**Robotic layout navigator: product brief**

**Who and why**
- Works departments of cities and water utilities set out kerbs, pipes and foundations with two-person crews.
- They want one person to carry a prism on a pole while the instrument follows it and reports its position.
- They buy by tender against written, testable figures, so each target below will be checked on delivery.

**Use**
- Follows a prism from 1 to 100 m, with 5 mm accuracy at 100 m.
- Levels itself within 60 s when set up as much as 3 degrees out of level in any direction.
- Turns endlessly; sights from 30 degrees below to 55 degrees above the horizon; both motions reach 60 degrees a second.
- Shows the person at the prism which side of the line they stand on.
- Marks the ground point beneath the instrument.

**Fits**
- Standard tripod, 5/8-11 UNC, with a hollow fixing screw through which the ground point is marked.
- Outside supply of 7 to 9 V; reversed leads must do no harm.

**Limits**
- At most 210 mm wide, 220 mm deep and 360 mm high.
- At most 4.5 kg with its battery.
- 5 hours' work on one charge.
- The carrying grip withstands an upward jerk of 152 N.

**Environment and standards**
- Rain, wet cement dust and hosing down: IP65.
- Beams of laser class 2 or lower (IEC 60825-1).

**Volume and cost**
- 4,000 a year.
- Parts and materials at most 1,500 dollars per instrument.

# The design

**What 5 mm at 100 m means**

Five millimetres at 100 m is 0.05 mrad. On a code disc read at 32 mm radius that is 1.6 µm, so the axes may have no play and the foot no rock. Hosing calls for a seal on an axis that turns endlessly. The jerk of 152 N acts on a grip 58 mm behind the pan axis.

**Levelling the whole body on two legs**

An inner gimbal would level only the optics, but it needs a second frame inside the 210 mm width and leaves the ground pointer tilted. Three driven legs would add a third drive only to change the height. I use one fixed leg at the rear and two driven ones in front, 92.3 mm from it. A tilt of 3 degrees towards a driven leg asks for 92.3 × tan 3° = 4.84 mm; each leg has 5 mm either way.

Each leg ends in an 8 mm ball. As the body tips, the distance between balls changes by about 0.13 mm along the foot, so three equal sockets would strain it. The balls stand in a cone, in a vee and on a flat, all of hardened 420 stainless. A spring keeper holds each down with about 45 N, an estimate to be tested.

A driven leg carries 11 N: 3.7 kg above the foot, 31% on each front leg. The drive is rated at 60 N. With an M6 × 0.5 thread and friction of 0.15, 60 N × 2.84 mm × 0.20 = 34 N mm at the nut, or 11 N mm at the pinion after the 54:18 gears. The lead angle's tangent is 0.028, far below the friction, so the thread locks without a brake. At 100 rpm the leg moves 100 / 3 × 0.5 / 60 = 0.28 mm/s.

**Turning without gears**

A gear of 30 mm radius with 0.05 mm backlash would let the head swing 1.7 mrad, or 167 mm at 100 m. A 60 mm ring ultrasonic motor drives each axis directly, leaves the middle open, and holds 1 N m without power. One motor, one clutch and one bearing size (6804) serve both axes, which keeps the purchase list short for the cost aim.

For pan, take all 4 kg at 80 mm radius: 0.026 kg m². Reaching 60 degrees a second in 0.2 s needs 0.13 N m, and the seal drags about 0.05. The drive is rated at 0.3 and peaks at 0.4. The tilting barrel is much lighter.

People will turn the head by hand. A PET lining of 14 mm mean radius under a 160 N spring slips at 0.45 to 0.7 N m for friction of 0.2 to 0.31. That is above the drive's peak and below the motor's holding torque.

The pan bearings' centres are 21 mm apart. The jerk gives 152 N × 58 mm = 8.8 N m, or 420 N on each; their static rating exceeds 2 kN. A disc 0.01 mm off centre would err by 31 mm at 100 m, so two opposed heads read each disc and cancel it.

**One optical axis behind a narrow slit**

Separate telescopes for aiming and ranging would need aligning with each other at every distance. Here both lasers leave by a small mirror in front of the 18 mm objective, and a dichroic cube parts the returning light: 785 nm to the tracking camera, 690 nm to the photodiode. The tracking beam of 25 mrad is 2.5 m wide at 100 m, enough to catch a walking person; the ranging beam of 6 mrad is 0.6 m wide. Modulation at 300 kHz repeats every 500 m and settles the distance roughly; 30 MHz repeats every 5 m, so 5 mm is a thousandth of a cycle.

The slit is a little over 17 mm wide at its narrowest, for a 15 mm aperture. Its upper edge shades part of the objective above about 52 degrees. Full light at 55 degrees would need a slit that breaks through the guard's upper edge, so the light is weaker there, and its range stays open.

For the guide light, each lamp's edge lies on its lens's axis, so red and green each light one side of the line.

**A clear hole from head to ground**

The 635 nm pointer shines down through the pan spindle, the slip ring and the tripod bush. The spindle's 11.5 mm bore also passes the slip ring's lead. Four screws aim the pointer. They are reached only with the cover off, which keeps four holes out of the sealed shell but makes re-aiming a workshop job.

**Keeping water out of a turning joint**

A labyrinth alone would let a jet through. Behind it I put a thin EPDM lip that outside water presses shut. The cover's O-ring of 2.5 mm sits in 1.9 mm of room, a squeeze of 24%. A membrane vent evens out the pressure. The foot lies outside the seals, so each of its pockets has a 6 mm drain.

**Castings, mouldings and bar**

Milled from solid, the levelling plate would start as a block of 142 × 129 × 56 mm, or 2.8 kg of aluminium. At 4,000 a year and this cost aim, a die pays. Plate, foot, platform, support, barrel and nut bridges are A380 castings with draft, and with stock left on the faces to be machined. Covers, guard and handle are PC-ABS mouldings with walls of mostly 2.5 to 3 mm. Spindle, stub shafts and bearing sleeves are turned from 303 stainless, since their seats need concentric cuts. Motors, bearings, discs, heads, lasers, objective, slip ring and battery are bought.

**Power and leads**

The pack holds 7.2 V × 6 Ah = 43 Wh. The outside supply enters through a diode. Six slip-ring tracks carry supply and data to the head. The barrel's lead leaves through a hollow stub shaft with a nylon liner, so it twists over 85 degrees instead of being dragged.

**Building it and opening it again**

Legs and their drives go into the levelling plate first. The pan spindle is preloaded with its bearings on the bench and enters as one unit. The base board slides in from the front, under the code disc. The case follows; its leads are plugged from above before its lid closes. Then come platform, support, barrel and control board, and the foot. Cover and handle go on together, then the front guard, and last the battery and its door.

For service, four panel screws free the guard, then two ledge and two skirt screws free the cover. The antenna's lead is coiled so that the cover can be lifted before it is unplugged.

**Check against the brief**

- Range of 1 to 100 m, and 5 mm at 100 m: to be tested.
- Levelling from 3 degrees: 4.84 of 5 mm as drawn, which leaves only 0.16 mm for tolerances in legs and seats. Their sum is still to be worked out; if it is larger, the keyways must grow. The last millimetre lies where the limit sensor begins to see the strip's end, so the controller also goes by the tilt sensor and the motor's current.
- Levelling within 60 s: the full 10 mm takes 36 s; settling is to be tested.
- Endless turning: met, with a slip ring and no stops.
- Sighting from −30 to +55 degrees: the barrel's travel is met; ranging above 52 degrees, with the objective partly shaded, is to be tested. If it fails, slit and guard must rise.
- 60 degrees a second: just the drives' rated speed, so to be tested on both axes. Pan needs 0.13 + 0.05 = 0.18 of the rated 0.3 N m; tilt is yet to be summed.
- Side-of-line light: provided; its visible distance is to be tested.
- Ground point through the 5/8-11 tripod socket: met, with the beam about 0.6 mm off its centre at 3 degrees.
- Outside supply, 7 to 9 V, reversed without harm: to be tested. A full pack and a reversed 9 V together put 8.4 + 9 = 17.4 V across the diode. A 40 V type would block that, but the model names no rating yet.
- Size: met, 185 × 198 × 322 mm over skirt, latch and antenna, of 210 × 220 × 360.
- Mass: met, 4.0 of 4.5 kg.
- 5 hours: met, 43 Wh / 7 W = 6.2 h when new. A pack worn to 80% falls just short at 4.9 h; the draw must drop below 6.9 W or the pack must grow.
- Grip at 152 N: missed. One corner of the top cap is estimated at 49 MPa against a yield of about 55, which is a thin margin, and if it breaks, 4 kg falls from the hand. The stress may be at most half the yield, about 27 MPa. The thicker wall and larger radius that bring it there are still to be worked out, and the model below doesn't have them. Before release the grip must also have held its 152 N.
- IP65: to be tested, above all the pan lip after wear.
- Laser class: the pointer's 1 mW is just the limit of class 2, so its output must be capped there, as must the 690 nm beam's. The invisible 785 nm beam must stay in class 1. All three are to be tested.
- Cost: not costed; a priced parts list must be held against the 1,500 dollars. The shared motors and bearings, the castings and the mouldings serve it.
- Volume of 4,000 a year: the dies and moulds are chosen for it.

design.py (build123d, millimetres) builds the pieces and their assembly, and ends with product, the parts list, where each made piece names the folder of its shop programs. Its other words: bodies: what moves as one, the first standing still; joins: how the copies of a body hold; joints: a tree, each at 0 in the pose drawn; after: joints that move first; holds_by: the pair that keeps a setting, or hand, or load; stops: copies that meet at the end of a range; loops: pins that close a linkage; couples: gears, screws, belts and cables; cables: drawn only; order: each copy with the way it comes from, and how far; show: about six seconds of the product at work; comes_out: pulls right out; along: threaded on before the wire is fixed; bends: pressed aside as the other moves; yearly: how many are made in a year; spec: the ratings, loads, sizes and flows of such a product; drives: what moves each axis; tools: tool points with their payload. Part 1 of 4:

FILE: design.py
"""Self-levelling robotic layout station: two levelling legs, an endless pan axis and a tilt axis under a sealed cover."""

from functools import cache
from math import acos, atan2, cos, degrees, pi, radians, sin, sqrt, tan

from build123d import *


DRAFT = 1  # upright walls of mouldings lean by this
CAST_DRAFT, ROOT_R = 2, 0.6  # die castings: draft, and the radius where a wall or post rises
WALL = 3  # cover and base case
SHELL = 2.5  # front guard and handle
SEAM = 0.2  # between shells
TILT_Z = 176

# Yellow cover
SKIRT_R, SKIRT_Z = 92.5, 88
CONE, CONE_Y = [(87.7, 98), (84.9, TILT_Z), (77.2, 278)], 4.5  # foot, middle and top of the cone's arc; it stands a little to the rear
COVER_TOP, STEP_Z = 271, 250
STEP_Y, STEP_LEAN = -3, 12  # the riser that leaves room for fingers
COVER_CHAMFER = 4.5, 2.5  # down the cone, and inward
SHOULDER_Z, SHOULDER_TILT, SHOULDER_SLOPE = 107, 4.5, 48
LEDGE_R, LEDGE_Z, LEDGE_SLOPE = 89.5, 104.7, 13
CHANNEL_X, CHANNEL_D = 57.3, 16.5  # depths are measured behind the guard's face
RIDGE = [(59, 12.5, 1), (62.5, 28)]  # the rim on each side of the guard
COLLAR_D = 10
LEDGE_SCREWS, LEDGE_PAD = [(-35, -66), (35, -66)], (103.5, 109.2)
SKIRT_SCREWS, SKIRT_SCREW_Z, SKIRT_PADS = (50, 130), 91.5, (50, 130, 230, 310)
VENT_AT, VENT_D, VENT_STEM = (-58, 25), 12, 5
MARK_Y, MARK_DASH, MARK_DEEP = -15, (3, 9), 0.2  # the instrument's height is taped to this mark
GROMMET_AT = 50, -24.5
CORD, GLAND, MOUTH_LEAD = 2.5, (1.9, 3.2), (0.9, 2)  # both large O-rings, their room, and the lead-in of the bores that take them
SEAL_SINK, SEAL_SUNK = 5.7, 0.42  # a sealed screw's flange lands on the rim of this countersink, with its O-ring inside

# Front guard: a centre frame and two side panels
FACE_Y, FACE_Z, FACE_LEAN = -77, 111, 4
GUARD_D = CHANNEL_D
FRAME_X, PANEL_X, GUARD_X = 24.2, 24.9, 57
PANEL_ARC = [(PANEL_X + 2.6, 0.4), (43.5, 5.6), (55.5, 12)]  # beside a flat strip along the seam
PANEL_WALL, RECESS, RECESS_X = 3.5, 1.5, 32
RECESS_LOW, RECESS_HIGH = (128, 125), (260, 264.5)  # heights at its inner and outer side
LIP_T = 3.2
TONGUE_X, TONGUE_T, TONGUE_Z = 28.5, 2, (135, 225)
SLIT_X, SLIT_Z, SLIT_INNER_X, SLIT_INNER_Z = 10, (119, 273.5), 9, (122.5, 266)
GUIDE_X, GUIDE_Z = (-51, -32), (232.5, 279)
GUIDE_INNER_X, GUIDE_INNER_Z = (-48.5, -33.5), (234, 269)
GUIDE_HOLE_Z = 235, 265
PANEL_SCREW_X, SCREW_LOW, SCREW_RIGHT, SCREW_LEFT = 43.5, 133.5, 253.5, 223.5
PANEL_SEAT_D, PANEL_BOSS_D = 9.3, 11.5
PANEL_SCREWS = [(PANEL_SCREW_X, SCREW_LOW), (PANEL_SCREW_X, SCREW_RIGHT), (-PANEL_SCREW_X, SCREW_LOW), (-PANEL_SCREW_X, SCREW_LEFT)]

# Top cap with the handle; a line is (y, z, slope, y where it starts to level off)
TOP_LINE, SEAM_LINE, GRIP_LINE = (-65, 282, 20, 10), (-11, 286, 24, 15), (-9, 272.5, 28, 12)
LEVEL_Y = 80
CAP_FOOT, CAP_HEAD, CAP_HIGH = (6.5, 76), (0.5, 71.2), 325  # centre y and radius of its cone, below and above
OPENING = [(-42, -35, 6), (42, -35, 6), (42, 46, 24), (-42, 46, 24)]
GRIP_ROOM_Y, GRIP_ROOM_R = 0, 71.5
FINGER_X, FINGER_W, FINGER_DEEP = (-25.5, -8.5, 8.5, 25.5), 12, 0.8
SIGHT_Y, SIGHT_HIGH = (-47.5, -38), 3
ANTENNA_AT, ANTENNA_Z, ANTENNA_COLLAR, HEIGHT = (50, -17.5), 306, 13, 322
CAP_SCREWS = [(-61, -17), (61, -17), (-26, -42), (26, -42)]
CAP_BOSS, CAP_SPIGOT, CAP_PAD, CAP_RIB_X = 8, 1.2, 2, 59  # the rear bosses enter pads of the cover, and a rib runs from each into the grip
GRIP_SCREWS = [(-57, 14, 292), (57, 14, 292), (0, 59, 305)]  # x, y and the screw's seat

# Base case
CASE_TOP, FLOOR_Z = 86.5, 21
CASE_SIDE = [(88.8, 35), (91.3, 62), (92.3, CASE_TOP)]
BELLY = [(52, FLOOR_Z), (70, 24.3), (86.5, 31)]
CASE_SEAMS = -54, -126  # bearings of the two fine lines beside the keypad
CHIN_X, CHIN_W, CHIN_Y, CHIN_DEEP = (-24, -8, 8, 24), 12, (-74.5, -71.5), 1  # four shallow slots under the keypad
FLAT_Z, FLAT_WALL = 50, 4
FRONT_FLAT = -90, 78.7, 3.5, 70.5, 22  # bearing, distance from the axis at FLAT_Z, lean, top, slope of the brow
RIGHT_FLAT = 12, 81.3, 2.5, 65, 35
LEFT_FLAT = 168, *RIGHT_FLAT[1:]
KEYPAD_X, KEYPAD_TOP, KEYPAD_CORNER, KEYPAD_LOW = 38, 18.5, -12.5, -16.5  # heights over FLAT_Z
KEYPAD_DEEP, KEYPAD_T, KEYPAD_WINDOW = 2.4, 1.5, (66, 27.5, 2)
KEY_X, POWER_X, KEY_V, KEY_D, POWER_D = (-23, -6.5), 22, -1, 13.5, 17.5
LAMP_X, LAMP_V, LAMP_D = (-23, -6.5, 8, 22), 10.8, 3
LID_SIZE, LID_V, LID_DEEP = (46, 27), -3.5, 2
LID_TAB, NAIL_RECESS = (6, 10), (10, 13)  # length and width, at the lid's rear end
TAIL_HOLE, TAIL_D, BARB_D, TAIL_OUT, LID_TAIL, CAPS_TAIL = 2.8, 2.9, 3.8, 11, (15, LID_V - 5), (-16, 1)  # lid and caps hang on barbed tails
BEAD_D, BEAD_W, BEAD_IN = 3.5, 1.1, 0.75  # the tails' sealing beads, and how far from the wall's back they lie
SOCKET_U, POWER_SOCKET_V, DATA_SOCKET_V = -8, -9, 8
SOCKET_RECESS, SOCKET_HOLES = [(-19, -18, 4), (23, -18, 4), (23, 14.6, 4), (-19, 14.6, 4)], [((SOCKET_U, POWER_SOCKET_V), 12.2), ((SOCKET_U, DATA_SOCKET_V), 8.2), (CAPS_TAIL, TAIL_HOLE)]
SIDE_DRAFT = 13.5  # the side slides draw along x, at a slant to their flats
PEDESTAL_Z, PEDESTAL_GAP, PEDESTAL_WALL = 14, 2.8, 2.4
BAY_X, BAY_Y, BAY_Z = 35.6, (62, 100), (FLOOR_Z + WALL, 63)  # battery bay
DOOR_HINGE, DOOR_LATCH_X, DOOR_T, DOOR_GAP, DOOR_SKIRT, GASKET_T = (-43.5, 100), 45.5, 2.2, 1, 8, 1.5
BAY_KEY_U, BAY_KEY_W, BAY_KEY_H, BAY_KEY_END = 12, 2.2, 2.6, 97  # an off-centre rib admits the battery one way only
CONTACT_X, HINGE_HOLE = 23, 2.05
CASE_POSTS, CASE_WELL = [(-44, 34), (44, 34), (-42, -64), (42, -64)], 8.6

# The case's lid and the pan seal
CASE_BORE, LID_T, LID_TOP, LID_STEP_R, LID_HOLE_R, LID_SPIGOT_Z = 89.25, 2, 90, 83, 41, (80.5, 84.7)
LID_POSTS, LID_SCREW_SEAT, LID_GATE = [(-24, -55), (24, -55), (-33, 38), (33, 38)], 80, (71.2, 0)
LIP_SEAT_R, LIP_TIP_R, LIP_LAND, LIP_LAND_Z, LIP_BEND = 74, 81, (75.8, 83.8), 94, 0.5

# Foot and legs
FOOT = [(52.5, -45.5), (61.5, -30), (10, 66), (-10, 66), (-61.5, -30), (-52.5, -45.5)]
FOOT_TOP, FOOT_PAD, FOOT_WALL = 12.5, 0.8, 3.5
LEG_X, LEG_Y, FIXED_Y = 46, -30, 50
DRIVEN_LEGS = [(-LEG_X, LEG_Y), (LEG_X, LEG_Y)]
LEGS = [*DRIVEN_LEGS, (0, FIXED_Y)]
LEG_D, BALL_Z, NECK_D, LEG_TRAVEL, LEG_PITCH = 8, 10.2, 4.6, 5, 0.5
KEEPER_SCREWS = [(side * x, y) for x, y in ((27, -38), (40, -7), (17, 35)) for side in (-1, 1)]
KEEPER_T, KEEPER_BEND, KEEPER_PLATE_T, TONGUE_R, TONGUE_ROOT = 0.8, 0.4, 2, 12, 16  # each tongue is lifted by its ball and presses it with about 45 N
SEAT_D, SEAT_FLOOR, SEAT_TOP, SEAT_DRAIN = 10, 3.5, 8.5, 2.5
POCKET_DRAIN, POCKET_DRAINS = 6, [(0, -30), (-23, 10), (23, 10)]  # one in each pocket of the foot, clear of the pads
GUTTER_W, GUTTER_L, GUTTER_Z = 5, 10, 5.5  # the flat seat has no hole, and drains into the pocket behind it
TRIPOD_THREAD, TRIPOD_PITCH, BUSH_D = 15.875, 25.4 / 11, 22  # 5/8-11 UNC tripod socket

# Levelling plate and its drives
DECK_Z, DECK_TOP, PAD, STOCK = 53, 58, 0.5, 0.5  # machined pads stand PAD proud of the web and are cast with STOCK more
DECK_SIDE = [(33, -61, 3), (37, -70, 3), (47, -70, 3), (54, -55, 4), (71, -36, 4), (71, -24, 4), (63, 10, 4), (49, 40, 4), (7, 58.5, 4)]
DECK = DECK_SIDE + [(-x, y, r) for x, y, r in DECK_SIDE[::-1]]
GUIDE_END, GUIDE_D, LEG_SEAL = 25.1, 16, (10.5, 1.9)
MODULE, WHEEL_TEETH, PINION_TEETH, BACKLASH = 0.5, 54, 18, 0.05
GEAR_CENTRES = MODULE * (WHEEL_TEETH + PINION_TEETH) / 2
LEG_MOTORS = [(x, y + GEAR_CENTRES) for x, y in DRIVEN_LEGS]
MOTOR_SEAT, MOTOR_SCREW_X, MOTOR_RECESS = DECK_Z + 1.5, 4.5, 14
WHEEL_Z, NUT_BEARING_Z, BRIDGE_TOP, BRIDGE_X, BRIDGE_HOLE = (59, 63), 64, 71, 19, 16.5
LEG_SHOULDER, LEG_TOP, KEY_Z, KEY_W, KEY_FLOOR = 52.2, 70, 38.5, 2.1, 2.7
SENSOR_Z, SENSOR_Y, SENSOR_SCREW_Y = 45, -45, -51
STRIP_FLAT, STRIP_FLAT_Z, STRIP_W, STRIP_T, PLUNGER_Z = 3.4, SENSOR_Z - LEG_TRAVEL - 2, 3.6, 0.1, 31.5
BOARD_SCREWS, BASE_BOARD_Z, BOARD_T = [(-61, -5), (61, -5)], 76, 1.6
BOARD_POSTS = BOARD_SCREWS + LID_POSTS
BOARD_LIFT = 2  # the base board slides in from the front, this far over its posts and under the code disc
BRUSH_Y, BRUSH_X, BRUSH_Z = -38, 7, 35
LEAD_HOLES, LEAD_WINDOW = [(-15, -47), (15, -47)], (31, 43, -1, 24)
PRESS = 0.02  # pin holes are this much under size, bearing seats half of it
WASHER_T, SEAL_T = 1.5, 1  # the legs' sponge gaskets, free and squeezed

# Both axes share motor, clutch, bearings and code disc; these heights count inward from the stator's seat
JOURNAL, HOUSING, BEARING_W, BEARING_AT = 20, 32, 7, 5  # bearing 6804
SHAFT_BORE, ROTOR_SEAT, FLATS, SLEEVE_D, FLANGE_D, SLEEVE_PCD = 9, 17.5, 16.2, 36, 52, 44
STATOR_H, ROTOR_END, LINING_END, CLUTCH_END, SPRING_END, TAIL_END = -6, -11, -12, -14, -16.2, -20
LINING_D, CLUTCH_D = (22, 34), 48  # slips at 0.45 to 0.7 N m: over the drive's 0.4, under the 1 N m that the motor holds
CLUTCH_SPRING, PRELOAD_SPRING = (39.2, 46.6, 0.7, CLUTCH_END - SPRING_END), (26.4, 31.6, 0.4, 1.6)  # wave washers: bore, outside, sheet, working height
DISC_D, DISC_BORE, DISC_T, READER_R, READER_X, READER_H = 74, 25, 2, 32, 8, 6

# Pan axis
UPPER_BEARING_Z, DISC_Z, SPINDLE_FLANGE, SPINDLE_ENDS = 79, 88, (90, 96), (DECK_Z + TAIL_END, 112)
READER_Z = DISC_Z - 1 - READER_H
HUB_PCD, SPINDLE_BORE = 33, 11.5  # the slip ring's plug passes this bore
DRUM_BORE, DRUM_D, DRUM_Z, RING_HUB_TOP, RING_HUB_FLAT = 8, 14, 25, 41, 4.2  # nuts, clutch and bearings pass over the drum
PLUMMET_Z, PLUMMET_TOP, PLUMMET_TUBE_D, PLUMMET_TUBE_BORE = 110, 120, 8.5, 4.5
AIM_Z, AIM_BEARINGS = 107.5, (50, 130, 230, 310)  # a key reaches each screw past the support
PLATFORM_TOP, TABLE_R, RIM_R, RIM_INNER, RIM_TOP = 101, 56, 89.2, 84.4, 98.4
GROOVE_Z = 94.2
GROOVE_R = round(SKIRT_R - WALL - (GROOVE_Z + GLAND[1] / 2 - SKIRT_Z) * tan(radians(DRAFT)) - GLAND[0], 2)
TILT_SENSOR_Y, TILT_SENSOR_X = 42, 17
AIR_HOLES = [(x, y) for x in (-23, 23) for y in (-57, 57)]  # the base breathes through these

# Support and barrel
SUPPORT_X, SUPPORT_INNER, SUPPORT_Y, SUPPORT_FOOT, SUPPORT_TOP = 36, 30, 27, 106, 233
SUPPORT_DRAFT = 1.2
SUPPORT_SCREWS, SUPPORT_DOWELS = [(x, y) for x in (-42, 42) for y in (-18, 18)], [(-42, 0), (42, 0)]
SUPPORT_PAD_Z, BRIDGE_Z, RAILS = (TILT_Z - 40, TILT_Z + 40), (224, 229), (-31, -16, 16, 31)
STATOR_X = SUPPORT_X + 3
CONTROL_Z = SUPPORT_TOP + 4
CONTROL_SCREWS, BRACKET_SCREWS = [(x, y) for x in RAILS[1::2] for y in (-20, 20)], [(RAILS[0], -14), (RAILS[0], -2)]
BARREL_X, BARREL_Y, BARREL_Z = 18, (-36, 30), 20
STUB_PCD, STUB_SPIGOT, STUB_FLANGE = 27.5, 14, 34
OBJECTIVE, LENS_EDGE, LENS_SAG, LENS_Y = 18, 4.5, 1.35, -12
WINDOW_D, WINDOW_T, WINDOW_Y, MIRROR_BASE, MIRROR_W = 16, 1.5, -20, 8, 5  # both beams leave by a mirror before the lens, so that no glass sends them back
CELL_D, CELL_FLANGE, CELL_FLANGE_T, CELL_PCD, APERTURE, SHIM_T = 21, 33, 2.5, 28, 15, 0.5
LASER_Y, LASER_Z, LASER_D, NOSE_D = -22.4, 23.6, 6.5, 4
HOLDER_HOLE, HOLDER_SINK, HOLDER_BALL, HOLDER_FLANGE, HOLDER_PCD, FIBRE_Z, FIBRE_D = 10.4, 0.8, 8, (21, 24), 16, 22.5, 1
CUBE, CUBE_Y, HOLDER_D, CAMERA_X, CAMERA_Z = 10, 7.5, 15, 9.7, 22
BARREL_SCREWS = [(x, z) for x in (-14.5, 14.5) for z in (-16.5, 16.5)]
TILT_RANGE, STOP_R, STOP_SPARE = (-30, 55), 24, 3
STOP_ANGLES = [-a - (STOP_SPARE + degrees(4 / STOP_R)) * (1 if a > 0 else -1) for a in TILT_RANGE]
GUIDE_LIGHT_X, GUIDE_LIGHT_Y, GUIDE_LAMPS, GUIDE_LENS, GUIDE_SAG = -41, (-40, -22), (242, 257), 13, 3.9
LAMP_SPOTS = [(GUIDE_LIGHT_X + aside, z) for aside, z in zip((-2.6, 2.6), GUIDE_LAMPS)]  # each lamp's edge lies on its lens's axis, so each colour lights one side
BRACKET_T = 1

# Board outlines
BASE_BOARD = [(-44, -64, 3), (44, -64, 3), (68, -34, 3), (68, 46, 3), (21, 46, 3), (21, -38, 3), (-21, -38, 3), (-21, 46, 3), (-68, 46, 3), (-68, -34, 3)]
CONTROL_BOARD, BARREL_BOARD, KEY_BOARD = (-22, 54, -27, 48), (-22, 22, -29.5, 29.5), (-32, 32, -11, 15)
KEY_BOARD_W, KEY_BOARD_SCREWS = -7.5, [(-29, 11.7), (29, 11.7), (6.7, -7.3)]

# Where the sockets stand on the boards; those of the base board lie on top and look outward from its edges
BASE_PLUGS = {"left limit": (-68, -28, 180), "left motor": (-68, -17, 180), "data": (-68, 7, 180), "power": (-62, 46, 90), "pan motor": (-48.5, 46, 90), "battery": (46, 46, 90), "switches": (59, 46, 90),
              "rear head": (68, 7, 0), "right motor": (68, -17, 0), "right limit": (68, -28, 0), "slip ring": (13, -64, 270), "front head": (0, -64, 270), "keys": (-12.5, -64, 270)}
CONTROL_PLUGS = {"upper head": (54, -14), "barrel": (54, 0), "lower head": (54, 14), "tilt motor": (-11, 48), "slip ring": (16, 48), "plummet": (27, 48), "tilt sensor": (37, 48), "green": (-22, -8), "red": (-22, 6)}
BARREL_PLUGS = {"control": (9, 0), "camera": (0, 25.8), "ranging": (12.5, 25.8), "fibre": (-14.5, 25.5), "tracking": (0, -25.8)}
KEY_PLUG, COAX_AT, PLUG_H = (-11.5, -1), (2, -16), 4


UP = Align.CENTER, Align.CENTER, Align.MIN
DOWN = Align.CENTER, Align.CENTER, Align.MAX


def slope(angle):
    return tan(radians(angle))


def polar(r, angle):
    return r * cos(radians(angle)), r * sin(radians(angle))


def outline(points):
    """A face through (u, v) corners; (u, v, r) is rounded, and (u, v, "arc") lies on an arc between its neighbours."""
    spots, edges, ends = [Vector(*p[:2]) for p in points], [], []
    for k, (point, here) in enumerate(zip(points, spots)):
        if len(point) == 3 and point[2] != "arc":
            back, on = (spots[k - 1] - here).normalized(), (spots[(k + 1) % len(spots)] - here).normalized()
            half = acos(back.dot(on)) / 2
            ends.append([here + back * (point[2] / tan(half)), here + (back + on).normalized() * (point[2] / sin(half) - point[2]), here + on * (point[2] / tan(half))])
        else:
            ends.append([here])
    for k, point in enumerate(points):
        after = (k + 1) % len(points)
        if len(ends[k]) == 3:
            edges.append(Edge.make_three_point_arc(*ends[k]))
        if point[-1] == "arc":
            edges.append(Edge.make_three_point_arc(ends[k - 1][-1], spots[k], ends[after][0]))
        elif points[after][-1] != "arc":
            edges.append(Edge.make_line(ends[k][-1], ends[after][0]))
    face = Face(Wire(edges))
    return face if face.normal_at().Z > 0 else -face


def rect(u0, u1, v0, v1, r=0):
    return [(u, v, r) if r else (u, v) for u, v in ((u0, v0), (u1, v0), (u1, v1), (u0, v1))]


def grown(points, by):
    """A counter-clockwise polygon with every side moved outward, and its rounded corners following."""
    moved = []
    for k, point in enumerate(points):
        here = Vector(*point[:2])
        a, b = (here - Vector(*points[k - 1][:2])).normalized(), (Vector(*points[(k + 1) % len(points)][:2]) - here).normalized()
        corner = here + Vector(a.Y + b.Y, -a.X - b.X) * (by / (1 + a.dot(b)))
        moved.append((corner.X, corner.Y, *(max(r + by, 0.5) for r in point[2:])))
    return moved


def rounded(points, r):
    return [(*point[:2], r) for point in points]


def turned(profile):
    """The solid that an (r, z) outline sweeps about z."""
    return Solid.revolve(Plane.XZ * outline(profile), 360, Axis.Z)


def prism(points, start, end, draft=0, plane=Plane.XY):
    """An outline that stands at start along the plane's normal and narrows by the draft on its way to end."""
    face = Pos(0, 0, start) * outline(points)
    face = face if end > start else -face
    return plane * (Solid.extrude_taper(face, (0, 0, end - start), draft) if draft else Solid.extrude(face, (0, 0, end - start)))


def peg(at, d, start, end, draft=0, plane=Plane.XY):
    """A round boss or hole, d across at start, that narrows by the draft on its way to end."""
    base = Plane(plane.from_local_coords((*at[:2], start)), plane.x_dir, plane.z_dir * (1 if end > start else -1))
    high = abs(end - start)
    return Solid.make_cone(d / 2, d / 2 - high * slope(draft), high, base) if draft else Solid.make_cylinder(d / 2, high, base)


def across(points, reach=130):
    """A (y, z) outline drawn out along x."""
    return prism(points, -reach, reach, plane=Plane.YZ)


BACKWARD = Plane((0, 0, 0), (-1, 0, 0), (0, 1, 0))  # u is -x, v is z, and it looks to the rear
FORWARD = Plane.XZ  # u is x, v is z, and it looks to the front


def face_y(z, depth=0):
    return FACE_Y + (z - FACE_Z) * slope(FACE_LEAN) + depth


def leaning(section, z0=80, z1=330):
    """An (x, depth) section that runs up the leaning front."""
    return Solid.extrude(Pos(0, face_y(z0), z0) * outline(section), (0, face_y(z1) - face_y(z0), z1 - z0))


def behind(depth):
    return leaning(rect(-130, 130, depth, 230))


def reveal(front, back, front_d, back_d):
    """A window's tunnel between two (x, z) outlines at two depths behind the guard's face."""
    def wire(points, depth):
        lean = Plane((0, face_y(0, depth), 0), (1, 0, 0), (0, -1, slope(FACE_LEAN)))
        return (lean * outline([(p[0], p[1] / cos(radians(FACE_LEAN)), *p[2:]) for p in points])).outer_wire()
    return Solid.make_loft([wire(front, front_d), wire(back, back_d)], ruled=True)


def under(line, drop=0, facets=0):
    """All that lies below a line that rises toward the rear and levels off in an arc, or in so many facets."""
    y, z, angle, knee = line
    radius, knee_z = (LEVEL_Y - knee) / sin(radians(angle)), z + (knee - y) * slope(angle) - drop
    arc = [(LEVEL_Y - radius * sin(radians(a)), knee_z + radius * (cos(radians(a)) - cos(radians(angle)))) for a in (angle * k / (facets or 2) for k in range(facets or 2))]
    return across([(-130, 60), (130, 60), (130, arc[0][1]), *(arc if facets else [arc[0], (*arc[1], "arc")]), (knee, knee_z), (-130, knee_z - (knee + 130) * slope(angle))])


def under_ledge(lift=0):
    """All that lies below the shallow cone on which the front guard stands."""
    return turned([(0, 60), (125, 60), (125, LEDGE_Z + lift - (125 - LEDGE_R) * slope(LEDGE_SLOPE)), (30, LEDGE_Z + lift + (LEDGE_R - 30) * slope(LEDGE_SLOPE)), (0, LEDGE_Z + lift + (LEDGE_R - 30) * slope(LEDGE_SLOPE))])


def flat_plane(flat):
    """The plane of one of the base case's flats: u runs to the right as seen from outside, v upward."""
    bearing, distance, lean = flat[:3]
    return Plane((*polar(distance, bearing), FLAT_Z), (*polar(1, bearing + 90), 0), (*polar(1, bearing), -slope(lean)))


def ring(inner, outer, z0, z1):
    return turned(rect(inner / 2, outer / 2, z0, z1))


def circle_of(count, pcd, start=0):
    return [polar(pcd / 2, start + 360 * k / count) for k in range(count)]


PITCH = {1.6: 0.35, 2: 0.4, 2.5: 0.45, 3: 0.5, 4: 0.7}


def tapped(at, d, start, end, plane=Plane.XY):
    """A blind tapped hole: the thread from start to end, and the tap drill three pitches further."""
    way = 1 if end > start else -1
    return peg(at, d, start - way, end, plane=plane).fuse(peg(at, d - PITCH[d], start, end + way * 3 * PITCH[d], plane=plane))


def bore(at, d, start, end, lead=0.4, plane=Plane.XY):
    """A machined hole from start to end with a lead-in chamfer."""
    way = 1 if end > start else -1
    return peg(at, d, start - way, end, plane=plane).fuse(peg(at, d + 2 * lead + 0.2, start - way * 0.1, start + way * (lead + 0.2), 45, plane))


def sealed_hole(at, start, end, plane=Plane.XY):
    """The hole for a sealed M3 screw whose flange lands at start."""
    return bore(at, 3.4, start, end, SEAL_SINK / 2 - 1.7, plane)


def mouth_lead(r, z, way):
    """The lead-in of a large bore of radius r that runs that way from its mouth at z."""
    wide, long = MOUTH_LEAD
    return turned([(0, z), (r + wide, z), (r - wide, z + 2 * way * long), (0, z + 2 * way * long)])


def gear_outline(teeth, thin):
    """Involute teeth of 20 degrees, each flank one arc; the first tooth points along x."""
    pitch_r = MODULE * teeth / 2
    base_r, tip_r, root_r = pitch_r * cos(radians(20)), pitch_r + MODULE, pitch_r - 1.25 * MODULE

    def half(r):
        roll = acos(min(base_r / r, 1))
        return degrees((pi * MODULE / 2 - thin) / (2 * pitch_r) + slope(20) - radians(20) - tan(roll) + roll)

    low, points = max(base_r, root_r), []
    for k in range(teeth):
        flank = lambda side: [*([polar(root_r, 360 * k / teeth + side * half(low))] if low > root_r else []), polar(low, 360 * k / teeth + side * half(low)), (*polar(pitch_r, 360 * k / teeth + side * half(pitch_r)), "arc"), polar(tip_r, 360 * k / teeth + side * half(tip_r))]
        points += [*flank(-1), *flank(1)[::-1]]
    return points


# ---------------------------------------------------------------- Head covers

@cache
def cover_body(inset=0):
    """The yellow cover as one solid, or the room that lies inset inside it."""
    (r0, z0), (r1, z1), (r2, z2) = [(r - inset, z) for r, z in CONE]
    with BuildPart() as cone:
        add(Pos(0, CONE_Y) * Rot(0, 0, -90) * turned([(0, z0), (r0, z0), (r1, z1, "arc"), (r2, z2), (0, z2)]))
        step_z, top, step_y = STEP_Z - inset, COVER_TOP - inset, STEP_Y - inset
        add(across([(-130, top), (step_y - (top - step_z) * slope(STEP_LEAN), top, 5), (step_y, step_z, 3), (130, step_z), (130, 300), (-130, 300)]), mode=Mode.SUBTRACT)
        wall = cone.faces().sort_by(SortBy.AREA)[-1]
        chamfer([e for e in wall.edges() if e.bounding_box().min.Z > step_z - 0.1], *(length * (1 - inset / 6) for length in COVER_CHAMFER), reference=wall)
        add(leaning(rect(-130, 130, -60, CHANNEL_D + WALL if inset else RIDGE[0][1] + 1)), mode=Mode.SUBTRACT)
        if not inset:
            add(leaning([*RIDGE, *((-p[0], *p[1:]) for p in RIDGE[::-1])], z0 - 1, top) & prism(rect(-70, 70, -90, 0), 90, top, 0.6).cut(across([(-45, top), (-70, top - 9), (-70, top + 1), (-45, top + 1)])))
    with BuildPart() as body:
        low = SKIRT_Z - (10 if inset else 0)
        add(peg((0, 0), 2 * (SKIRT_R - inset + (SKIRT_Z - low) * slope(DRAFT)), low, 135, DRAFT))
        shoulder = turned([(0, -60), (SKIRT_R + 10, -60), (SKIRT_R + 10, -10 * slope(SHOULDER_SLOPE)), (SKIRT_R - 16, 16 * slope(SHOULDER_SLOPE)), (0, 16 * slope(SHOULDER_SLOPE))])
        add(Pos(0, 0, SHOULDER_Z - 1.5 * inset) * Rot(SHOULDER_TILT, 0, 0) * Rot(0, 0, 90) * shoulder, mode=Mode.INTERSECT)
        if not inset:
            fillet([e for e in body.edges() if e.geom_type != GeomType.LINE and SKIRT_Z + 5 < e.bounding_box().min.Z < SHOULDER_Z + 3], 3)
        add(cone.part)
        if not inset:
            fillet([e for e in body.edges(Select.NEW) if e.length > 100 and e.center().Y > -50], 2)
        flare = 50 * slope(DRAFT)
        channel = rect(-130, 130, -60, CHANNEL_D + inset) if inset else [(-CHANNEL_X - flare, CHANNEL_D - 50), (CHANNEL_X + flare, CHANNEL_D - 50), (CHANNEL_X, CHANNEL_D), (-CHANNEL_X, CHANNEL_D)]
        add(leaning(channel).cut(under_ledge(-inset)), mode=Mode.SUBTRACT)
    return body.part


def cover_openings():
    """The slit, the guide light's window and the holes for the panel screws' inserts."""
    guide = rect(*GUIDE_INNER_X, *GUIDE_HOLE_Z, 1.5)
    return [
        reveal(rect(-SLIT_INNER_X - 1, SLIT_INNER_X + 1, SLIT_INNER_Z[0] - 0.3, SLIT_INNER_Z[1] + 0.2, 1), rect(-SLIT_INNER_X - 0.75, SLIT_INNER_X + 0.75, SLIT_INNER_Z[0], SLIT_INNER_Z[1] - 0.1, 1), COLLAR_D - 1, CHANNEL_D + WALL + 1),
        reveal(grown(guide, -0.4), grown(guide, -0.7), CHANNEL_D - 1, CHANNEL_D + WALL + 1),
        *(peg((x, z), 4, -face_y(z, PANEL_BOSS_D - 1), -face_y(z, PANEL_BOSS_D + 6.5), plane=FORWARD) for x, z in PANEL_SCREWS),
    ]


CAP_SEATS = [(x, y, COVER_TOP - WALL - pad) for (x, y), pad in zip(CAP_SCREWS, (CAP_PAD, CAP_PAD, 0, 0))]
CAP_FEET = [(x, y, COVER_TOP - spigot) for (x, y), spigot in zip(CAP_SCREWS, (CAP_SPIGOT, CAP_SPIGOT, 0, 0))]


def height_marks():
    """A dimple between two dashes on each side, level with the tilt axis."""
    r, marks = CONE[1][0], []
    bearing, dash = degrees(atan2(MARK_Y - CONE_Y, sqrt(r * r - (MARK_Y - CONE_Y) ** 2))), [degrees(length / r) for length in MARK_DASH]
    groove = Plane.XZ * outline([(r - MARK_DEEP, TILT_Z), (r + MARK_DEEP, TILT_Z - 0.8), (r + MARK_DEEP, TILT_Z + 0.8)])
    for middle in (bearing, 180 - bearing):
        marks += [Rot(0, 0, middle + start) * Solid.revolve(groove, dash[1] - dash[0], Axis.Z) for start in (dash[0], -dash[1])]
        marks.append(peg((0, TILT_Z), 3.4, r + MARK_DEEP, r - MARK_DEEP, 70, radial(middle)))
    return [Pos(0, CONE_Y) * mark for mark in marks]


@cache
def make_cover(drilled=True):
    slit = rect(-SLIT_INNER_X, SLIT_INNER_X, *SLIT_INNER_Z, 1)
    with BuildPart() as cover:
        add(cover_body())
        add(reveal(grown(slit, 2.6), grown(slit, 3.1), COLLAR_D, CHANNEL_D + 1))  # collar round the slit
        add([peg((x, z), 8.4, -face_y(z, CHANNEL_D + 1), -face_y(z, PANEL_BOSS_D), DRAFT, FORWARD) for x, z in PANEL_SCREWS])
        add(cover_body(WALL), mode=Mode.SUBTRACT)
        add([peg(at, 7.4, LEDGE_PAD[0] + 3.5, LEDGE_PAD[0], 2) for at in LEDGE_SCREWS])
        add([prism([(x - 3.8, y - 3.8, 3), (x + 3.8, y - 3.8, 3), (x + 4.2, y + 7), (x - 4.2, y + 7)], LEDGE_PAD[1] - 3, LEDGE_PAD[1]) for x, y in LEDGE_SCREWS])
        add([peg(at, 11.5, LEDGE_PAD[0] + 3.5, LEDGE_PAD[0] - 2.5, 2).cut(peg(at, 8.5, LEDGE_PAD[0] - 2.5, LEDGE_PAD[0], 15)) for at in LEDGE_SCREWS])  # sockets that clock it on the platform's posts
        add([peg(at, 13, COVER_TOP - 1.5, COVER_TOP - WALL - CAP_PAD, 10) for at in CAP_SCREWS[:2]])
        add([*cover_openings(), *height_marks(), mouth_lead(SKIRT_R - WALL, SKIRT_Z, 1)], mode=Mode.SUBTRACT)
        add([sealed_hole(at, at[2], COVER_TOP + 1) for at in CAP_SEATS] + [peg(at, CAP_BOSS + 0.3, COVER_TOP + 1, COVER_TOP - CAP_SPIGOT) for at in CAP_SCREWS[:2]], mode=Mode.SUBTRACT)
        add(peg(GROMMET_AT, 7, COVER_TOP + 1, COVER_TOP - WALL - 1), mode=Mode.SUBTRACT)  # antenna lead
        add(peg(VENT_AT, VENT_STEM + 0.1, STEP_Z + 1, STEP_Z - WALL - 1), mode=Mode.SUBTRACT)
        if drilled:
            add([sealed_hole(at, LEDGE_PAD[1], LEDGE_PAD[0] - 1) for at in LEDGE_SCREWS], mode=Mode.SUBTRACT)
            add([peg((0, SKIRT_SCREW_Z), 3.4, SKIRT_R + 1, SKIRT_R - WALL - 1, plane=radial(a)) for a in SKIRT_SCREWS], mode=Mode.SUBTRACT)
    return cover.part


def radial(bearing):
    """A plane through the pan axis that looks outward on that bearing; v is z."""
    return Plane((0, 0, 0), (*polar(1, bearing + 90), 0), (*polar(1, bearing), 0))


def guard_blank(section, plan):
    """One of the guard's three pieces as a solid: a leaning bar under the handle's slope, with a lip at its foot."""
    with BuildPart() as blank:
        add(leaning(section))
        add(under(TOP_LINE), mode=Mode.INTERSECT)
        top = blank.faces().sort_by(Axis.Z)[-1]
        fillet([e for e in top.edges() if e.center().Y < face_y(e.center().Z, 13) and abs(e.tangent_at(0.5).X) > 0.5], 2)
        add(leaning(plan) & peg((0, 0), 2 * LEDGE_R, 90, 130) & under_ledge(LIP_T))
        fillet(blank.edges(Select.NEW).filter_by(lambda e: e.length > 25 and e.center().Z > LEDGE_Z + LIP_T and e.center().Y < face_y(e.center().Z, 10)), 2)
        add(under_ledge(SEAM), mode=Mode.SUBTRACT)
    return blank.part


@cache
def frame_room():
    inner = FRAME_X - SHELL
    return leaning([(-inner, SHELL), (inner, SHELL), (inner + 0.5, GUARD_D + 5), (-inner - 0.5, GUARD_D + 5)]) & under(TOP_LINE, SHELL)


@cache
def make_front_frame():
    wide = FRAME_X + GUARD_D * slope(DRAFT)
    slit, throat = rect(-SLIT_X, SLIT_X, *SLIT_Z, 1.5), rect(-SLIT_INNER_X, SLIT_INNER_X, *SLIT_INNER_Z, 1)
    with BuildPart() as frame:
        add(guard_blank([(-FRAME_X, 0), (FRAME_X, 0), (wide, GUARD_D), (-wide, GUARD_D)], [(-wide + 40 * slope(DRAFT), GUARD_D - 40), (wide - 40 * slope(DRAFT), GUARD_D - 40), (wide, GUARD_D), (-wide, GUARD_D)]))
        add(frame_room(), mode=Mode.SUBTRACT)
        add(reveal(grown(slit, 1.8), grown(throat, 2), 1, COLLAR_D - SEAM))  # wall of the reveal
        add([leaning(rect(x0, x1, GUARD_D - TONGUE_T, GUARD_D), *TONGUE_Z) for x0, x1 in ((FRAME_X - 1, TONGUE_X), (-TONGUE_X, 1 - FRAME_X))])
        add(slit_reveal(), mode=Mode.SUBTRACT)
    return frame.part


def slit_reveal():
    return reveal(rect(-SLIT_X, SLIT_X, *SLIT_Z, 1.5), rect(-SLIT_INNER_X, SLIT_INNER_X, *SLIT_INNER_Z, 1), -0.2, COLLAR_D)


def guide_reveal(wall=0, front=0, back=GUARD_D + 0.2):
    return reveal(grown(rect(*GUIDE_X, *GUIDE_Z, 1.5), wall), grown(rect(*GUIDE_INNER_X, *GUIDE_INNER_Z, 1.5), wall), front, back)


def panel_curve(depth):
    (x0, d0), (x1, d1), (x2, d2) = PANEL_ARC
    return [(PANEL_X, d0 + depth), (x0, d0 + depth), (x1, d1 + depth, "arc"), (x2, d2 + depth)]


@cache
def panel_room():
    inner, outer = PANEL_X + SHELL, GUARD_X - SHELL
    room = leaning([*panel_curve(PANEL_WALL), (PANEL_ARC[2][0], 30), (PANEL_X, 30)]) & leaning([(inner + 0.2, 0), (outer - 0.4, 0), (outer + 0.1, 25), (inner - 0.3, 25)])
    return room & under(TOP_LINE, SHELL)


def panel_blank(recess_top):
    """The right panel, hollow, with its recess and the notch that holds the frame's tongue."""
    inner = PANEL_X - (GUARD_D - PANEL_ARC[0][1]) * slope(DRAFT)
    with BuildPart() as panel:
        add(guard_blank([*panel_curve(0), (GUARD_X - 0.1, 13.5), (GUARD_X, GUARD_D), (inner, GUARD_D)], [(inner + 40 * slope(DRAFT), GUARD_D - 40), (GUARD_X - 0.5 - 40 * slope(DRAFT), GUARD_D - 40), (GUARD_X - 0.5, GUARD_D), (inner, GUARD_D)]))
        recess = [(RECESS_X, RECESS_LOW[0], 2), (GUARD_X + 3, RECESS_LOW[1]), (GUARD_X + 3, recess_top[1]), (RECESS_X, recess_top[0], 2)]
        add(reveal(grown(recess, 1.2), grown(recess, -1.2), -2, 18).cut(leaning([*panel_curve(RECESS), (GUARD_X + 6, PANEL_ARC[2][1] + RECESS), (GUARD_X + 6, 30), (PANEL_X, 30)])), mode=Mode.SUBTRACT)
        add(panel_room(), mode=Mode.SUBTRACT)
        add(leaning(rect(PANEL_X - 2, TONGUE_X + 0.5, GUARD_D - TONGUE_T, GUARD_D + 1), TONGUE_Z[0] - SEAM, TONGUE_Z[1] + SEAM), mode=Mode.SUBTRACT)
    return panel.part


def panel_seats(side):
    """Bosses, counterbores and holes for a panel's two screws."""
    spots = [(x, z) for x, z in PANEL_SCREWS if x * side > 0]
    skin = leaning([*panel_curve(RECESS + 1), (PANEL_ARC[2][0], 30), (PANEL_X, 30)])
    bosses = [peg(at, 11.4, -face_y(at[1], 2), -face_y(at[1], PANEL_BOSS_D), DRAFT, FORWARD) & (skin if side > 0 else skin.mirror(Plane.YZ)) for at in spots]
    holes = [peg(at, 7.8, -face_y(at[1], 2), -face_y(at[1], PANEL_SEAT_D), 2, FORWARD).fuse(peg(at, 3.4, -face_y(at[1], 3), -face_y(at[1], PANEL_BOSS_D + 1), plane=FORWARD)) for at in spots]
    return bosses, holes


@cache
def make_right_panel():
    bosses, holes = panel_seats(1)
    with BuildPart() as panel:
        add(panel_blank(RECESS_HIGH))
        add(bosses)
        add(holes, mode=Mode.SUBTRACT)
    return panel.part


@cache
def make_left_panel():
    bosses, holes = panel_seats(-1)
    skin = leaning([*panel_curve(RECESS + 1), (PANEL_ARC[2][0], GUARD_D), (PANEL_X, GUARD_D)]) & under(TOP_LINE, 1)
    with BuildPart() as panel:
        add(panel_blank((GUIDE_Z[1] - 1.5, GUIDE_Z[1] + 1)).mirror(Plane.YZ))
        add(bosses)
        add(guide_reveal(2) & skin.mirror(Plane.YZ))
        add([*holes, guide_reveal()], mode=Mode.SUBTRACT)
    return panel.part


def cap_cone(inset=0):
    """The handle's outer wall: a cone that leans a little to the front."""
    (y0, r0), (y1, r1), more = CAP_FOOT, CAP_HEAD, 6 / (CAP_HIGH - COVER_TOP)
    rings = [(y0 - (y1 - y0) * more, r0 - (r1 - r0) * more, COVER_TOP - 6), (y1, r1, CAP_HIGH)]
    return Solid.make_loft([Wire.make_circle(r - inset, Plane((0, y, z), (0, -1, 0), (0, 0, 1))) for y, r, z in rings], ruled=True)


def cap_opening(wall=0):
    """The hand hole with the flutes for the fingers, or the outside of its wall."""
    if wall:
        return prism(grown(OPENING, wall), CAP_HIGH, COVER_TOP - 6, 1.5)
    grip = prism(grown(OPENING, FINGER_DEEP), CAP_HIGH, COVER_TOP - 6, 0.6)
    flutes = [prism(rect(x - FINGER_W / 2, x + FINGER_W / 2, 20, 60), CAP_HIGH, COVER_TOP - 6, 0.6) & grip for x in FINGER_X]
    return prism(OPENING, CAP_HIGH, COVER_TOP - 6, 0.6).fuse(*flutes)


def behind_seam(gap=0):
    """The room that the handle's underside takes from the cap."""
    y = SEAM_LINE[0] + gap
    return under(SEAM_LINE, gap) & across([(y - 0.8, 260), (130, 260), (130, 330), (y + 1.6, 330)])


@cache
def cap_room():
    return (cap_cone(SHELL) & under(TOP_LINE, SHELL + 0.2) & behind(GUARD_D + SEAM + SHELL)).cut(cap_opening(SHELL + 0.5))


@cache
def make_top_cap():
    with BuildPart() as cap:
        add(cap_cone() & under(TOP_LINE))
        fillet([e for e in cap.edges() if e.bounding_box().min.Z > COVER_TOP + 2 and e.geom_type != GeomType.LINE], 2)
        add(leaning([(-GUARD_X, GUARD_D), (GUARD_X, GUARD_D), (GUARD_X + 0.5, GUARD_D + 9), (-GUARD_X - 0.5, GUARD_D + 9)]) & under(TOP_LINE, 0.3) & prism(rect(-GUARD_X - 0.2, GUARD_X + 0.2, -70, 0), COVER_TOP - 1, CAP_HIGH, DRAFT))  # corners that meet the panels
        add(behind(GUARD_D + SEAM), mode=Mode.INTERSECT)
        add(prism(rect(-130, 130, -130, 130), 250, COVER_TOP), mode=Mode.SUBTRACT)
        add(peg(ANTENNA_AT, ANTENNA_COLLAR + 0.8, ANTENNA_Z - 10, ANTENNA_Z, 2))
        add(prism(rect(-1.6, 1.6, *SIGHT_Y), TOP_LINE[1] + 5, TOP_LINE[1] + 15, 3) & under(TOP_LINE, -SIGHT_HIGH))  # front sight
        add([cap_opening(), cap_room(), behind_seam()], mode=Mode.SUBTRACT)
        add(peg(ANTENNA_AT, ANTENNA_COLLAR - 3.6, ANTENNA_Z - 14, ANTENNA_Z - SHELL, DRAFT), mode=Mode.SUBTRACT)
        add(peg(ANTENNA_AT, 6.2, ANTENNA_Z - 4, ANTENNA_Z + 1), mode=Mode.SUBTRACT)
        hollows = [prism(rect(x - FINGER_W / 2, x + FINGER_W / 2, 30, 54, 2), CAP_HIGH, 305, 0.6).cut(under(TOP_LINE, FINGER_DEEP)) for x in FINGER_X]
        add([*hollows, prism(rect(-1, 1, 40, 80), CAP_HIGH, 312, 2).cut(under(TOP_LINE, 1.2))], mode=Mode.SUBTRACT)  # finger rests and the rear sight
        add([prism(rect(x - 2.4, x + 2.4, y - 4.8, y + 5.6), CAP_HIGH - 30, COVER_TOP, DRAFT) & under(TOP_LINE, 1.5) & behind(GUARD_D + 1.5) for x, y in CAP_SCREWS[2:]])  # ties from the front bosses to both walls
        for x in (-CAP_RIB_X, CAP_RIB_X):
            rib = prism(rect(x - 1.4, x + 1.4, CAP_SCREWS[0][1], GRIP_SCREWS[0][1]), CAP_HIGH - 10, COVER_TOP, 0.6) & under(TOP_LINE, 1.5)
            add(rib.cut(under(GRIP_LINE, -SHELL - 1), across([(0, COVER_TOP), (20, COVER_TOP), (20, GRIP_SCREWS[0][2] + SHELL + 0.3), (8, GRIP_SCREWS[0][2] + SHELL + 0.3, 3)])))
        for at, foot, d, hole in [*((at, at[2], CAP_BOSS, 3.4) for at in CAP_FEET), *((at, at[2] + SHELL, 6, 2.45) for at in GRIP_SCREWS)]:
            add(peg(at, d + 2 * (CAP_HIGH - foot) * slope(0.6), CAP_HIGH, foot, 0.6) & under(TOP_LINE, 1.5))
            add(peg(at, hole, foot - 1, CAP_HIGH, 0.5) & under(TOP_LINE, 2), mode=Mode.SUBTRACT)
        add([peg(at, 4, at[2], at[2] + 6.7, 0.5) for at in CAP_FEET], mode=Mode.SUBTRACT)  # threaded inserts
    return cap.part


@cache
def grip_room():
    return peg((0, GRIP_ROOM_Y), 2 * GRIP_ROOM_R + 0.3, CAP_HIGH - 5, COVER_TOP - 4, DRAFT).cut(under(GRIP_LINE, -SHELL)).cut(prism(grown(OPENING, SHELL), COVER_TOP - 6, CAP_HIGH, 0.6))


@cache
def make_handle_underside():
    with BuildPart() as grip:
        add(cap_cone() & behind_seam(2 * SEAM))
        add([under(GRIP_LINE), prism(rect(-130, 130, -130, 130), 250, COVER_TOP + SEAM), cap_opening(), grip_room()], mode=Mode.SUBTRACT)
        for x, y, seat in GRIP_SCREWS:
            add(peg((x, y), 11, seat - 16, seat + SHELL, 1.5).cut(under(GRIP_LINE, -1)))
            add(peg((x, y), 6.8, seat - 16, seat, DRAFT).fuse(peg((x, y), 3.3, seat - 1, seat + SHELL + 1)), mode=Mode.SUBTRACT)
    return grip.part


# ---------------------------------------------------------------- Base case

def flat_cutter(flat, inset=0):
    bearing, distance, lean, top, brow = flat
    distance, top = distance - inset, top + inset * 0.7
    knee = distance + (top - FLAT_Z) * slope(lean)
    side = [(distance - 45 * slope(lean), FLAT_Z - 45), (125, FLAT_Z - 45), (125, top + (125 - knee) * slope(brow)), (knee, top, 3 + inset)]
    return prism(side, -70, 70, plane=Plane((0, 0, 0), (*polar(1, bearing), 0), (*polar(1, bearing - 90), 0)))

@cache
def case_body(inset=0):
    """The bowl of the base case with its three flats, or the room inside it."""
    (b0, b1, b2), (s0, s1, s2) = BELLY, CASE_SIDE
    top = [(s2[0] - inset + 0.3, s2[1] + 10), (0, s2[1] + 10)] if inset else [(0, s2[1])]
    with BuildPart() as body:
        add(turned([(0, b0[1] + inset), (b0[0], b0[1] + inset), (b1[0] - inset / 4, b1[1] + inset, "arc"), (b2[0] - inset / 2, b2[1] + inset), (s0[0] - inset, s0[1] + inset / 2), (s1[0] - inset, s1[1], "arc"), (s2[0] - inset, s2[1]), *top]))
        add([flat_cutter(flat, FLAT_WALL if inset else 0) for flat in (FRONT_FLAT, RIGHT_FLAT, LEFT_FLAT)], mode=Mode.SUBTRACT)
        if not inset:
            fillet([e for e in body.edges(Select.NEW) if e.geom_type != GeomType.LINE], 3)
    return body.part


def keypad_outline(by=0):
    x, corner, r = KEYPAD_X + by, KEYPAD_CORNER - by, 4 + by
    return [(x, KEYPAD_TOP + by, r), (-x, KEYPAD_TOP + by, r), (-x, corner + 3), (1 - x, corner + 0.7, "arc"), (3.2 - x, corner - 0.6), (0, KEYPAD_LOW - by, "arc"), (x - 3.2, corner - 0.6), (x - 1, corner + 0.7, "arc"), (x, corner + 3)]


def lid_outline(by=0):
    return grown(rect(-LID_SIZE[0] / 2, LID_SIZE[0] / 2, LID_V - LID_SIZE[1] / 2, LID_V + LID_SIZE[1] / 2, 4), by)


def lid_end(long, wide):
    return rect(LID_SIZE[0] / 2 - 4, LID_SIZE[0] / 2 + long, LID_V - wide / 2, LID_V + wide / 2, 2.5)


def keypad_openings():
    plane, (w, h, v) = flat_plane(FRONT_FLAT), KEYPAD_WINDOW
    recess = Solid.make_loft([(plane.offset(z) * outline(keypad_outline(by))).outer_wire() for z, by in ((1, 0.6), (-KEYPAD_DEEP, 0.1))], ruled=True)
    return [recess, prism(rect(-w / 2 - 0.4, w / 2 + 0.4, v - h / 2 - 0.4, v + h / 2 + 0.4, 3), -1, -FLAT_WALL - 1, 6, plane)]


def switch_openings():
    plane = flat_plane(RIGHT_FLAT)
    return [prism(lid_outline(0.8), 1, -LID_DEEP, SIDE_DRAFT, plane), prism(lid_end(*NAIL_RECESS), 1, -LID_DEEP, SIDE_DRAFT, plane), prism(lid_outline(-1.4), -1, -FLAT_WALL - 1, SIDE_DRAFT, plane)]


def socket_openings():
    plane = flat_plane(LEFT_FLAT)
    return [prism(SOCKET_RECESS, 1, -1, SIDE_DRAFT, plane), *(peg(at, d, 0, -FLAT_WALL - 1, plane=plane) for at, d in SOCKET_HOLES)]


BAY_MID = sum(BAY_Z) / 2
HINGE_LUGS = [(BAY_MID - 10.5, BAY_MID - 7), (BAY_MID + 7, BAY_MID + 10.5)]


def bay_openings():
    """The battery bay with its rib, the hole for its contacts, and the latch screw's hole."""
    rib = prism(rect(BAY_KEY_U - BAY_KEY_W / 2, BAY_KEY_U + BAY_KEY_W / 2, BAY_Z[0] - 2, BAY_Z[0] + BAY_KEY_H), BAY_Y[0], BAY_KEY_END, 0.6, BACKWARD)
    bay = prism(grown(rect(-BAY_X, BAY_X, *BAY_Z, 2), 0.45), BAY_Y[1] + 1, BAY_Y[0], 0.6, BACKWARD).cut(rib)
    return [bay, prism(rect(-CONTACT_X - 7, -CONTACT_X + 7, BAY_MID - 5, BAY_MID + 5), BAY_Y[0] + 1, BAY_Y[0] - WALL - 2, plane=BACKWARD), peg((-DOOR_LATCH_X, BAY_MID), 4, BAY_Y[1] + 1, BAY_Y[1] - 6.5, plane=BACKWARD).fuse(peg((-DOOR_LATCH_X, BAY_MID), 3.6, BAY_Y[1], BAY_Y[1] - 21, 0.6, BACKWARD))]


@cache
def case_room():
    """The room inside the case, less the bay's box, the posts and the legs' pads."""
    with BuildPart() as room:
        add(case_body(WALL))
        add(prism(rect(-BAY_X - WALL - 0.5, BAY_X + WALL + 0.5, BAY_Y[0] - WALL - 0.3, 115, 2), FLOOR_Z, BAY_Z[1] + WALL, DRAFT), mode=Mode.SUBTRACT)
        add([peg(at, CASE_WELL + 2 * SHELL, FLOOR_Z, DECK_Z + PAD, DRAFT) for at in CASE_POSTS], mode=Mode.SUBTRACT)
        add([peg(at, 15, FLOOR_Z, GUIDE_END - SEAL_T, 3) for at in LEGS], mode=Mode.SUBTRACT)
        add([peg(at, 16.5, GUIDE_END - SEAL_T + 3, GUIDE_END - SEAL_T, 15) for at in LEGS])
    return room.part


def case_marks():
    """The slots in the chin, and the two seams."""
    b0, b1, b2 = [(r, z + CHIN_DEEP) for r, z in BELLY]
    inside = turned([b0, (*b1, "arc"), b2, (b2[0], FLAT_Z), (b0[0], FLAT_Z)])
    slots = [prism(rect(x - CHIN_W / 2, x + CHIN_W / 2, *CHIN_Y, 0.8), FLOOR_Z, FLOOR_Z + 12, 2).cut(inside) for x in CHIN_X]
    path = Edge.make_three_point_arc(*((r + 0.15, 0, z) for r, z in CASE_SIDE))
    seam = Solid.sweep(Face(Wire.make_circle(0.3, Plane(path @ 0, z_dir=path % 0))), Wire([path]))
    return [*slots, *(Rot(0, 0, bearing) * seam for bearing in CASE_SEAMS)]


@cache
def make_base_case(drilled=True):
    hinge_x, hinge_y = DOOR_HINGE
    with BuildPart() as case:
        add(case_body())
        add(case_marks(), mode=Mode.SUBTRACT)
        rib = rounded(grown(FOOT, PEDESTAL_GAP + PEDESTAL_WALL + 0.6), 5)
        add(prism(rib, 32, PEDESTAL_Z, 2).cut(prism(rounded(grown(FOOT, PEDESTAL_GAP), 3), PEDESTAL_Z - 1, 33, DRAFT)))  # pedestal
        add(prism(grown(rect(-BAY_X, BAY_X, *BAY_Z, 2), WALL + 0.1), BAY_Y[0] - 1, BAY_Y[1], 0.6, BACKWARD))  # battery hump
        add([prism(rect(x0, 3.6 - hinge_x, z0 - 0.4, z1 + 0.4), BAY_Y[0] - 1, end, 0.6, BACKWARD) for z0, z1 in HINGE_LUGS for x0, end in ((BAY_X, hinge_y), (-3.9 - hinge_x, hinge_y + 3.2))])
        add([peg((-DOOR_LATCH_X, BAY_MID), 8.4, 74, BAY_Y[1], 0.6, BACKWARD), prism(rect(-DOOR_LATCH_X + 2.4, -BAY_X, BAY_MID - 1.5, BAY_MID + 1.5), 74, BAY_Y[1], 0.6, BACKWARD)])
        add([case_room(), mouth_lead(CASE_BORE, CASE_TOP, -1)], mode=Mode.SUBTRACT)
        add([*keypad_openings(), *switch_openings(), *socket_openings()[:None if drilled else 1], *bay_openings()], mode=Mode.SUBTRACT)
        add([peg(at, CASE_WELL, FLOOR_Z - 1, DECK_Z + PAD - SHELL, DRAFT).fuse(sealed_hole(at, DECK_Z + PAD - SHELL, DECK_Z + 2)) for at in CASE_POSTS], mode=Mode.SUBTRACT)
        add([peg(at, LEG_D + 0.6, FLOOR_Z - 1, GUIDE_END) for at in LEGS], mode=Mode.SUBTRACT)
        add(peg((0, 0), 6, FLOOR_Z - 1, FLOOR_Z + WALL + 1).fuse(peg((0, 0), 12.2, FLOOR_Z - 1, FLOOR_Z + 1)), mode=Mode.SUBTRACT)  # plummet window
        if drilled:
            add([peg(DOOR_HINGE, HINGE_HOLE, z0 - 1, z1 + 1) for z0, z1 in HINGE_LUGS], mode=Mode.SUBTRACT)
    return case.part


@cache
def make_case_lid():  # shuts the case, forms a labyrinth with the platform's rim and carries the pan seal
    (low, high), root, inner, rim = LID_SPIGOT_Z, CASE_BORE - GLAND[0], LID_TOP - LID_T, CASE_BORE - SEAM
    with BuildPart() as lid:
        revolve(Plane.XZ * outline([
            (LID_HOLE_R, inner), (LID_STEP_R - LID_T, inner, 0.5), (LID_STEP_R - LID_T + 0.2, high, 1.5), (root - LID_T, high, 0.5), (root - LID_T + 0.1, low), (root - 0.5, low), (root - 0.03, low + 1), (root, high),
            (rim, high), (rim + MOUTH_LEAD[0], CASE_TOP), (LID_STEP_R + 0.2, CASE_TOP + 0.5, 0.5), (LID_STEP_R, LID_TOP, 1.5), (LIP_SEAT_R, LID_TOP), (LIP_SEAT_R - 0.05, LID_TOP + 2), (LIP_SEAT_R - 1.2, LID_TOP + 2),
            (LIP_SEAT_R - 1.3, LID_TOP, 0.5), (LID_HOLE_R, LID_TOP)]), Axis.Z)
        add([peg(at, 10, inner, BASE_BOARD_Z + BOARD_T, DRAFT) for at in LID_POSTS] + [peg(LID_GATE, 5, LID_TOP, LID_TOP + 2, DRAFT)])  # posts, and a stub for the sprue
        add([peg(at, 6.4, LID_TOP, LID_SCREW_SEAT, DRAFT).fuse(peg(at, 3.4, BASE_BOARD_Z, LID_TOP)) for at in LID_POSTS], mode=Mode.SUBTRACT)
    return lid.part


LIP_ROOT = LIP_SEAT_R + 2.2, LID_TOP + 1.15
LIP_TIP = LIP_TIP_R + 0.4, LIP_LAND_Z + LIP_BEND - 0.75


@cache
def make_lip_seal():  # its greased lip of 50 Shore A presses with about 0.6 N and drags 0.05 N m even when dry; water from outside presses it shut
    with BuildPart() as seal:
        revolve(Plane.XZ * outline([(LIP_SEAT_R - 0.3, LID_TOP), (LIP_ROOT[0], LID_TOP), LIP_ROOT, LIP_TIP, (LIP_TIP_R, LIP_LAND_Z + LIP_BEND), (LIP_ROOT[0] - 0.2, LID_TOP + 2), (LIP_SEAT_R - 0.3, LID_TOP + 2)]), Axis.Z)
    return seal.part


# ---------------------------------------------------------------- Keypad, lids and door

@cache
def make_keypad_plate():
    back, front = -KEYPAD_DEEP, KEYPAD_T - KEYPAD_DEEP
    with BuildPart() as plate:
        extrude(Plane.XY.offset(back) * outline(keypad_outline(-0.1)), KEYPAD_T)
        add([peg(at, 4.4, back, KEY_BOARD_W, 0.6) for at in KEY_BOARD_SCREWS])
        add([peg(at, 1.8, KEY_BOARD_W, front - 1, 0.5) for at in KEY_BOARD_SCREWS], mode=Mode.SUBTRACT)
        with Locations(*((x, KEY_V, back) for x in KEY_X)):
            Hole(KEY_D / 2 + 0.5)
        with Locations((POWER_X, KEY_V, back)):
            Hole(POWER_D / 2 + 0.5)
        with Locations(*((x, LAMP_V, back) for x in LAMP_X)):
            Hole(LAMP_D / 2 + 0.05)
    return plate.part


KEY_SWITCH_TOP = KEY_BOARD_W + 3.45  # a little over the switches


def key(d):
    """A rubber key: a low dome on a thin skirt, whose flange is bonded behind the plate, and a plunger over the switch."""
    r, back = d / 2, -KEYPAD_DEEP
    with BuildPart() as button:
        revolve(Plane.XZ * outline([(0, KEY_SWITCH_TOP), (1.6, KEY_SWITCH_TOP), (1.8, back + 0.4), (r - 0.9, back + 0.4), (r - 0.7, back - 0.6), (r + 1.3, back - 0.6), (r + 1.3, back), (r, back), (r, -0.7, 0.5), (r - 2, -0.5), (r / 2, -0.25, "arc"), (1, -0.1), (0, -0.1)]), Axis.Z)
    return button.part


@cache
def make_key():
    return key(KEY_D)


@cache
def make_power_key():
    return key(POWER_D)


TRAY_FLOOR, TRAY_WALL, TRAY_RIM = -9, 1.5, -0.8
SLIDE_SWITCHES, SLIDE_SIZE, RESET_AT = [(-9, LID_V + 4.5), (-9, LID_V - 4.5)], (12, 6), (9, LID_V)


@cache
def make_switch_tray():  # holds the radio selectors and the reset button behind the lid
    with BuildPart() as tray:
        extrude(Plane.XY.offset(-LID_DEEP) * outline(lid_outline(-0.1)), LID_DEEP + TRAY_RIM)
        add(prism(lid_outline(-2.4), -LID_DEEP, TRAY_FLOOR - TRAY_WALL, DRAFT))
        add(prism(lid_outline(-2.4 - TRAY_WALL), TRAY_RIM, TRAY_FLOOR, DRAFT), mode=Mode.SUBTRACT)
        with Locations(*((*at, TRAY_FLOOR) for at in SLIDE_SWITCHES)):
            Box(*SLIDE_SIZE, 4, mode=Mode.SUBTRACT)
        with Locations((*RESET_AT, TRAY_FLOOR)):
            Cylinder(3.05, 4, mode=Mode.SUBTRACT)
        add(peg(LID_TAIL, TAIL_HOLE, TRAY_FLOOR + 1, TRAY_FLOOR - TRAY_WALL - 1), mode=Mode.SUBTRACT)
    return tray.part
